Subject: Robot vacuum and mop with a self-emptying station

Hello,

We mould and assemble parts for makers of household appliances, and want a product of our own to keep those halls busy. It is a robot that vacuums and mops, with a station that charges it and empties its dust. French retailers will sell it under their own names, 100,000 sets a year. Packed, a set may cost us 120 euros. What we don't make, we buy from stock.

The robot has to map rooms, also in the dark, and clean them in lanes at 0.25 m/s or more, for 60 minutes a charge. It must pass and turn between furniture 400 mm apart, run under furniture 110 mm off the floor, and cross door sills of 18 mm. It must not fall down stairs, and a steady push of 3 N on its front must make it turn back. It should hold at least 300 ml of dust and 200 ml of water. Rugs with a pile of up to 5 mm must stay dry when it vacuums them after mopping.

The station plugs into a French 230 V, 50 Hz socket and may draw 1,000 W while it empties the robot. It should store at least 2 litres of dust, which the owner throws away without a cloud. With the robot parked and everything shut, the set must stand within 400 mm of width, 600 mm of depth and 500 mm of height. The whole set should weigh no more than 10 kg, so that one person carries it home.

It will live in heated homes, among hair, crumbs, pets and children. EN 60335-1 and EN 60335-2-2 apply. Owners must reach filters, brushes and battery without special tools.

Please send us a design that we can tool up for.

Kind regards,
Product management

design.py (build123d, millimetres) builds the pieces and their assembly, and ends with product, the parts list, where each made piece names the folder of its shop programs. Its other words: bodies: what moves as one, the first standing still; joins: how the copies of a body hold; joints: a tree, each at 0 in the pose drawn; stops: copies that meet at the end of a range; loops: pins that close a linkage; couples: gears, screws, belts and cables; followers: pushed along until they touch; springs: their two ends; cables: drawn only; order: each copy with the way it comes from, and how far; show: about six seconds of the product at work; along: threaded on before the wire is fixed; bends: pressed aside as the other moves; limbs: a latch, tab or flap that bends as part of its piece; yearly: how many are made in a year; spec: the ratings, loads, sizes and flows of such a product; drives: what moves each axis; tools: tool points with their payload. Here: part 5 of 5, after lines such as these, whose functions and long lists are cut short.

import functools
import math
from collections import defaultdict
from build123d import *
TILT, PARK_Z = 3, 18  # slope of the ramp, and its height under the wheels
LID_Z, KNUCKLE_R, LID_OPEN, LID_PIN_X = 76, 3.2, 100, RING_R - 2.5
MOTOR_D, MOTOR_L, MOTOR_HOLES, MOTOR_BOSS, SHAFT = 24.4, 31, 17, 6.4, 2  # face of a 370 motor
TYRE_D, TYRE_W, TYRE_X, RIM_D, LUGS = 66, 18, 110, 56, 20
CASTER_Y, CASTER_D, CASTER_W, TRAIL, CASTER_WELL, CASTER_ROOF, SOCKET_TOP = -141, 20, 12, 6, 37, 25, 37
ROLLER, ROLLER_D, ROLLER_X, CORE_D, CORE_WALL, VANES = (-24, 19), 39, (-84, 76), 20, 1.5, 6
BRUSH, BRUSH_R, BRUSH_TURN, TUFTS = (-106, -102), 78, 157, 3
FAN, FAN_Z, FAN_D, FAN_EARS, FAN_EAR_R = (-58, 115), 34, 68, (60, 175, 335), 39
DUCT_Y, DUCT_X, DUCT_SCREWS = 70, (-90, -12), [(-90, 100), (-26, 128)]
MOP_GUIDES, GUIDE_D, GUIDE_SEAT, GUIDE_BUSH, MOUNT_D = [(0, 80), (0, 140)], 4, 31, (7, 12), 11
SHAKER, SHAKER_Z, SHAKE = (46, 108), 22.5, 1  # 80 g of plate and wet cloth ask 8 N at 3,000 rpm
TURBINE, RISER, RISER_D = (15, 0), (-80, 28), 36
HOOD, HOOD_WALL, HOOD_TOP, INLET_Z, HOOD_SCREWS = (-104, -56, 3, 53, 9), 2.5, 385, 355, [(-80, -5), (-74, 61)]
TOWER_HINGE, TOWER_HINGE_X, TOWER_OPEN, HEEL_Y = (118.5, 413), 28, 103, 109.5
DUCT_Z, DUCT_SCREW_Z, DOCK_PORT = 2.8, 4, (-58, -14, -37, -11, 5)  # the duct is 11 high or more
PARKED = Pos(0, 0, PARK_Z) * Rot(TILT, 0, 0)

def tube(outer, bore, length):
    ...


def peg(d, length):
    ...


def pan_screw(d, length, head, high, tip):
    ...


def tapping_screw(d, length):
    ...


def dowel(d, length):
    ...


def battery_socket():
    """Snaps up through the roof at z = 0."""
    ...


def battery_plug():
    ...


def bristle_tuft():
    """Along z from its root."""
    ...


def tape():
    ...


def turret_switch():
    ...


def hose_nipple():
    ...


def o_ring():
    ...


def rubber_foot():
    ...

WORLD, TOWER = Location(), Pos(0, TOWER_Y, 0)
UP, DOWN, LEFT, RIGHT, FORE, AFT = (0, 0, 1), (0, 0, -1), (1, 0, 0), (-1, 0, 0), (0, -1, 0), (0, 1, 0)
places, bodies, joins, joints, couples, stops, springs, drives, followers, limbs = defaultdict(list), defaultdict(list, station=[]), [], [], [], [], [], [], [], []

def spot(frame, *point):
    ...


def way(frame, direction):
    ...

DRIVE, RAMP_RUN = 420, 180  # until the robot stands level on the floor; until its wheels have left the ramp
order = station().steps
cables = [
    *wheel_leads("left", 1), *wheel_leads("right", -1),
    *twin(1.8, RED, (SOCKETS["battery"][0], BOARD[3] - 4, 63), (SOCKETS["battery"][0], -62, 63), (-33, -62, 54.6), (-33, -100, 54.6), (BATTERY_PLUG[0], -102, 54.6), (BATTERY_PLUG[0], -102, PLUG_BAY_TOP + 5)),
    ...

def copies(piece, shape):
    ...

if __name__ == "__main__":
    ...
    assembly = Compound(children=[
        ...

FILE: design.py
        *copies("O-ring", o_ring()),  # O-ring
        *copies("Foot", rubber_foot()),  # Foot
        *copies("Screw M3x5", pan_screw(3, 5, 5.6, 2.4, (2.3, 0.4))),  # Screw M3x5
        *copies("Screw 2.2x6.5", tapping_screw(2.2, 6.5)),  # Screw 2.2x6.5
        *copies("Screw 2.2x9.5", tapping_screw(2.2, 9.5)),  # Screw 2.2x9.5
        *copies("Screw 2.2x13", tapping_screw(2.2, 13)),  # Screw 2.2x13
        *copies("Screw 2.9x6.5", tapping_screw(2.9, 6.5)),  # Screw 2.9x6.5
        *copies("Screw 2.9x9.5", tapping_screw(2.9, 9.5)),  # Screw 2.9x9.5
        *copies("Screw 2.9x22", tapping_screw(2.9, 22)),  # Screw 2.9x22
        *copies("Screw 3.5x9.5", tapping_screw(3.5, 9.5)),  # Screw 3.5x9.5
        *copies("Screw 3.5x13", tapping_screw(3.5, 13)),  # Screw 3.5x13
        *copies("Battery socket", battery_socket()),  # Battery socket
        *copies("Battery plug", battery_plug()),  # Battery plug
        *copies("Turret switch", turret_switch()),  # Turret switch
        *copies("Turret switch plunger", peg(2.4, 8)),  # Turret switch plunger
        *copies("Bristle tuft", bristle_tuft()),  # Bristle tuft
        *copies("Hook tape", tape()),  # Hook tape
        *copies("Loop tape", tape()),  # Loop tape
        *copies("Hose nipple", hose_nipple()),  # Hose nipple
        *copies("Guide bush", tube(GUIDE_BUSH[0], GUIDE_D + 0.05, GUIDE_BUSH[1])),  # Guide bush
        *copies("Door pin", dowel(2, 12)),  # Door pin
        *copies("Wheel pin", dowel(3, 18)),  # Wheel pin
        *copies("Pin 2x12", dowel(2, 12)),  # Pin 2x12
        *copies("Pin 2x16", dowel(2, 16)),  # Pin 2x16
        *copies("Pin 2x18", dowel(2, 18)),  # Pin 2x18
        *copies("Pin 2x20", dowel(2, 20)),  # Pin 2x20
        *copies("Pin 3x10", dowel(3, 10)),  # Pin 3x10
        *copies("Pin 3x18", dowel(3, 18)),  # Pin 3x18
        *copies("Pin 4x40", dowel(4, 40)),  # Pin 4x40
        *copies("Pin 5x60", dowel(5, 60)),  # Pin 5x60
    ])


def made(material, finish, *names):
    return {name: {"folder": name.lower().replace(" ", "_"), "material": material, "finish": finish} for name in names}


def unit(name, finish, grams, **more):
    return {"bought": name, "finish": finish, "grams": grams, **more}


def grooved_pin(d, length, standard=8745):
    """For pins that are not shut in: ISO 8745 is grooved over one half, ISO 8742 over its middle third."""
    return unit(f"grooved pin ISO {standard} {d} x {length}", "steel", round(0.00616 * d * d * length, 2), material="steel")


WHITE, GREY, DARK = "#f2f2f0 plastic", "light grey plastic", "#484848 plastic"
WHEEL_MOTOR = "brushed DC motor 370, 14.4 V 0.4 A 4900 rpm, knurled shaft, with magnetic encoder"
ROLLER_MOTOR = "brushed DC motor 370, 14.4 V 0.9 A 10700 rpm, knurled shaft"
FLAT_MOTOR = "brushed DC motor 500, 14.4 V 0.2 A 8400 rpm, knurled shaft"
MOP_MOTOR = "brushed DC motor 520, 14.4 V 0.2 A 3000 rpm, knurled shaft in two ball races"
LIFT_MOTOR = "N20 gear motor 298:1, 5 V 0.15 A 30 rpm, with position switch"
BLOWER = "brushless suction fan motor 14.4 V 25 W 18000 rpm with driver"
LIDAR = "360 degree lidar unit 5 V 2 W with belt motor"
VACUUM_MOTOR = "through-flow vacuum motor 230 V 1000 W with thermal cut-out"
TACT_SWITCH = "tactile switch 6 x 6 x 5, 1.6 N"
TURRET_DETECTOR = "detector switch 30 V 0.1 A with sprung plunger, 1.5 N, 2.5 mm travel"
HOOK_AND_LOOP = "low-profile hook-and-loop patch 40 x 16"
MOTOR_THREADS = [{"male": False, "d": 3, "pitch": 0.5, "from": [0, y, 0], "to": [0, y, -4]} for y in (MOTOR_HOLES / 2, -MOTOR_HOLES / 2)]
pieces = {
    **made("ABS", WHITE, "Top shell", "Top lid", "Rear cover", "Bumper", "Bumper retainer", "Turret ring", "Turret cap"),
    **made("PC", WHITE, "Button"),
    **made("PC", "#141414 plastic", "Front window", "Beacon window"),
    **made("TPU", "#555555 rubber", "Bumper strip"),
    **made("TPU", "black rubber", "Side brush"),
    **made("ABS", GREY, "Chassis", "Fan duct", "Mop plate", "Lift saddle", "Wheel rim", "Inlet hood"),
    **made("ABS", DARK, "Bottom cover", "Left arm case", "Left arm cover", "Right arm case", "Right arm cover", "Brush deck", "Roller guard", "Duct cover"),
    **made("ABS", "clear", "Container", "Container lid", "Dust door"),
    **made("acetal (POM)", "ivory plastic", "Cluster gear", "Roller gear", "Roller drive cap", "Roller idler cap", "Bumper lever", "Mop eccentric", "Lift cam", "Caster wheel", "Tail roller", "Mop carrier", "Turret slider"),
    **made("PA6", "ivory plastic", "Motor pinion", "Output gear", "Idler gear"),
    **made("PA6", "black plastic", "Caster fork", "Tail fork", "Cord clamp", "Roller gear case", "Roller gear cover", "Brush gear case", "Brush gear cover"),
    **made("rubber NR", "black rubber", "Tyre", "Turbine foot", "Turbine collar", "Guide mount"),
    **made("rubber EPDM", "black rubber", "Lid gasket"),
    **made("rubber EPDM", "#d9622b rubber", "Roller sleeve", "Fill plug", "Inlet flap", "Emptying flap"),
    **made("foam", "black foam", "Inlet seal", "Filter gasket", "Fan seal", "Fan duct gasket", "Duct gasket", "Hood gasket", "Bag seal", "Muffler", "Port seal", "Door gasket", "Motor filter", "Exhaust filter"),
    **made("fabric", "grey fabric", "Mop cloth"),
    **made("cold-heading steel C10C", "zinc steel", "Axle", "Caster stem"),
    **made("mild steel S235", "zinc steel", "Counterweight"),
    **made("aluminium 6063-T6", "aluminium", "Roller core"),
    **made("stainless steel 304", "stainless steel", "Drip pipe"),
    **made("spring steel", "steel", "Wheel spring", "Bumper spring", "Mop spring"),
    **made("phosphor bronze", "nickel", "Charging pad", "Charging spring"),
    **made("FR4", "green plastic", "Main board", "Station board"),
    **made("ABS V0", WHITE, "Lower shell", "Upper shell", "Bag chamber", "Tower lid", "Back cover"),
    **made("ABS V0", "#525252 plastic", "Ramp"),
    **made("ABS V0", "#383838 plastic", "Recess panel"),
    **made("PP V0", "black plastic", "Turbine capsule"),
    **made("PP", GREY, "Riser"),
    "Wheel motor": unit(WHEEL_MOTOR, "steel", 57, threads=MOTOR_THREADS),
    "Wheel motor rotor": unit(WHEEL_MOTOR, "steel", 3),
    "Roller motor": unit(ROLLER_MOTOR, "steel", 61, threads=MOTOR_THREADS),
    "Roller motor rotor": unit(ROLLER_MOTOR, "steel", 1.2),
    "Flat motor": unit(FLAT_MOTOR, "steel", 44, threads=MOTOR_THREADS),
    "Flat motor rotor": unit(FLAT_MOTOR, "steel", 1),
    "Mop motor": unit(MOP_MOTOR, "steel", 44, threads=MOTOR_THREADS),
    "Mop motor rotor": unit(MOP_MOTOR, "steel", 1),
    "Lift motor": unit(LIFT_MOTOR, "steel", 10),
    "Lift motor shaft": unit(LIFT_MOTOR, "steel", 1),
    "Fan": unit(BLOWER, "black plastic", 125),
    "Fan impeller": unit(BLOWER, "black plastic", 30),
    "Lidar base": unit(LIDAR, "black plastic", 115),
    "Lidar head": unit(LIDAR, "#141414 plastic", 60),
    "Turbine": unit(VACUUM_MOTOR, "zinc steel", 1330),
    "Turbine impeller": unit(VACUUM_MOTOR, "aluminium", 70),
    "Battery": unit("lithium-ion battery pack 4S2P 14.4 V 5200 mAh with protection board, fuse and thermistor", "blue plastic", 400),
    "Battery socket": unit("panel-mount connector socket, 3-way 10 A, on its lead", "white plastic", 6),
    "Battery plug": unit("keyed connector plug, 3-way 10 A", "white plastic", 2),
    "Turret switch": unit(TURRET_DETECTOR, "black plastic", 1.5),
    "Turret switch plunger": unit(TURRET_DETECTOR, "black plastic", 0.05),
    "Bristle tuft": unit("tuft of nylon bristles, 0.2 filament", "black plastic", 0.25, material="PA6", flexible=True),
    "Hook tape": unit(HOOK_AND_LOOP, "white plastic", 0.3),
    "Loop tape": unit(HOOK_AND_LOOP, "white fabric", 0.15, material="fabric"),
    "Hose nipple": unit("barbed reducer with check valve that opens at 3 kPa, 3 mm bore to 1.5 mm hose", "white plastic", 0.1),
    "Guide bush": unit("sintered bronze bush 4 x 7 x 12", "bronze", 2),
    "Pump": unit("diaphragm water pump 5 V 0.2 A, 60 kPa", "black plastic", 35),
    "Cliff sensor": unit("infrared cliff sensor module 3.3 V", "black plastic", 3),
    "Bumper switch": unit("slotted optical sensor 3.3 V", "black plastic", 2),
    "Carpet sensor": unit("ultrasonic carpet sensor module 3.3 V", "black plastic", 5),
    "Hall sensor": unit("Hall sensor module 3.3 V", "green plastic", 1),
    "Loudspeaker": unit("boxed loudspeaker 8 ohm 1 W", "black plastic", 14),
    "Infrared sensor": unit("infrared proximity sensor and receiver module 3.3 V", "black plastic", 3),
    "Front sensor": unit("infrared obstacle sensor module 3.3 V", "black plastic", 6),
    "Microswitch": unit("plunger microswitch 30 V 0.1 A, switching at 0.3 of 2 mm travel", "black plastic", 2),
    "Tact switch": unit(TACT_SWITCH, "black plastic", 0.25),
    "Tact switch plunger": unit(TACT_SWITCH, "black plastic", 0.03),
    "Dust filter": unit("pleated E11 air filter 66 x 34 x 11 in a gasketed frame", "white paper", 12),
    "Water valve": unit("silicone duckbill valve with grommet groove and 120 mesh strainer", "black rubber", 1),
    "Water elbow": unit("snap-in barbed bulkhead elbow for 1.5 mm hose", "white plastic", 1),
    "Pipe cap": unit("rubber plug 3 mm", "black rubber", 0.1),
    "Power supply": unit("encapsulated power supply 230 V to 20 V 1.2 A", "black plastic", 120),
    "Beacon": unit("infrared docking beacon module 5 V", "green plastic", 6),
    "Dust bag": unit("fleece dust bag 2.5 l with card collar", "white fabric", 30),
    "Cord bush": unit("strain relief grommet for 6 mm cord", "black rubber", 3),
    "Mains plug": unit("mains plug CEE 7/17 250 V 16 A on cord H05VV-F 2 x 0.75", "white plastic", 120),
    "Roller bush": unit("sintered bronze bush 4 x 8 x 4", "bronze", 1),
    "Wheel bearing": {"bought": "BEARING 685"},
    "Wheel bearing inner ring": {"bought": "BEARING 685"},
    "Eccentric bearing": {"bought": "BEARING 688"},
    "Washer M4": {"bought": "ISO7089 M4"},
    "Magnet": {"bought": "MAGNET 5x6"},
    "Lid magnet": {"bought": "MAGNET 5x3"},
    "O-ring": {"bought": "ORING 35x2.5"},
    "Foot": {"bought": "FOOT 10x3"},
    "Screw M3x5": {"bought": "ISO7045 M3x5"},  # with a locking patch
    "Screw 2.2x6.5": {"bought": "TAPPING 2.2x6.5"},
    "Screw 2.2x9.5": {"bought": "TAPPING 2.2x9.5"},
    "Screw 2.2x13": {"bought": "TAPPING 2.2x13"},
    "Screw 2.9x6.5": {"bought": "TAPPING 2.9x6.5"},
    "Screw 2.9x9.5": {"bought": "TAPPING 2.9x9.5"},
    "Screw 2.9x22": {"bought": "TAPPING 2.9x22"},
    "Screw 3.5x9.5": {"bought": "TAPPING 3.5x9.5"},
    "Screw 3.5x13": {"bought": "TAPPING 3.5x13"},
    "Door pin": grooved_pin(2, 12),
    "Wheel pin": grooved_pin(3, 18, 8742),
    "Pin 2x12": {"bought": "ISO2338 2x12"},
    "Pin 2x16": {"bought": "ISO2338 2x16"},
    "Pin 2x18": {"bought": "ISO2338 2x18"},
    "Pin 2x20": {"bought": "ISO2338 2x20"},
    "Pin 3x10": grooved_pin(3, 10),
    "Pin 3x18": grooved_pin(3, 18),
    "Pin 4x40": grooved_pin(4, 40),
    "Pin 5x60": {"bought": "ISO2338 5x60"},
}
pieces["Charging spring"]["flexible"] = True


def driving(distance):
    rolled = lambda d: round(math.degrees(distance / (d / 2)))
    return {"drive.slide": distance, "left wheel": rolled(TYRE_D), "right wheel": rolled(TYRE_D), "caster wheel": rolled(CASTER_D)}


product = {
    "name": "Robot vacuum and mop with self-emptying station",
    "yearly": 100000,
    "pieces": pieces,
    "bodies": dict(bodies),
    "joins": joins,
    "joints": joints,
    "stops": stops,
    "couples": couples,
    "followers": followers,
    "loops": [{"between": ["mop plate", "mop eccentric"], "type": "slot", "at": spot(PARKED, SHAKER[0], SHAKER[1] + SHAKE, 14), "axis": way(PARKED, UP), "along": way(PARKED, AFT)}],
    "limbs": limbs,
    "springs": springs,
    "bends": [["Port seal-1", "Roller sleeve-1"], ["Roller sleeve-1", "Ramp-1"], ["Lid gasket-1", "Bag chamber-1"], ["Bag seal-1", "Dust bag-1"], ["Inlet seal-1", "Container-1"], ["Inlet seal-1", "Inlet flap-1"], ["Charging spring-1", "Charging pad-1"], ["Charging spring-2", "Charging pad-2"],
              *[[f"Bristle tuft-{k + 1}", other] for k in range(TUFTS) for other in ("Ramp-1", "Port seal-1")]],
    "drives": drives,
    "tools": [{"on": "Container-1", "at": spot(PARKED, 0, 25, 45), "payload_kg": 0.4}],  # water and dust
    "cables": cables,
    "order": order,
    "show": [
        {"move": {**driving(RAMP_RUN), "lidar": 720}, "seconds": 0.9, "steady": True},
        {"move": {**driving(DRIVE), "lidar": 1440, "drive.turn": TILT}, "seconds": 1.1, "steady": True},
        {"move": {"lidar": 2520, "side brush": 1080, "roller": 1440, "fan": 2160, "lift cam": 180, "mop eccentric": 1440}, "seconds": 1.5, "steady": True},
        {"move": {"lift cam": 360, "robot lid": LID_OPEN, "tower lid": TOWER_OPEN}, "seconds": 1},
        {"move": {"robot lid": 0, "tower lid": 0}, "seconds": 0.8},
        {"move": {**driving(RAMP_RUN), "lidar": 3240, "drive.turn": 0}, "seconds": 0.9, "steady": True},
        {"move": {**driving(0), "lidar": 3960}, "seconds": 0.8, "steady": True},
        {"move": {"turbine": 1440}, "seconds": 0.5, "steady": True}],
    "spec": {"grams": 9000, "size": [350, None, None], "volts": 230, "watts": 1000, "flows": [
        {"of": "air", "bar": 0.04, "in": spot(PARKED, FAN[0], DUCT_Y + 5, 45), "out": spot(PARKED, FAN[0] - 40, FAN[1] - 23, FAN_Z + 10), "bore": 2},  # filter to the fan's mouth
        {"of": "air", "bar": 0.2, "in": [sum(DOCK_PORT[:2]) / 2, ROLLER[0], DUCT_Z + 6], "out": spot(TOWER, HOOD[1] + 4, RISER[1], INLET_Z), "bore": 10}]},  # ramp to bag
}
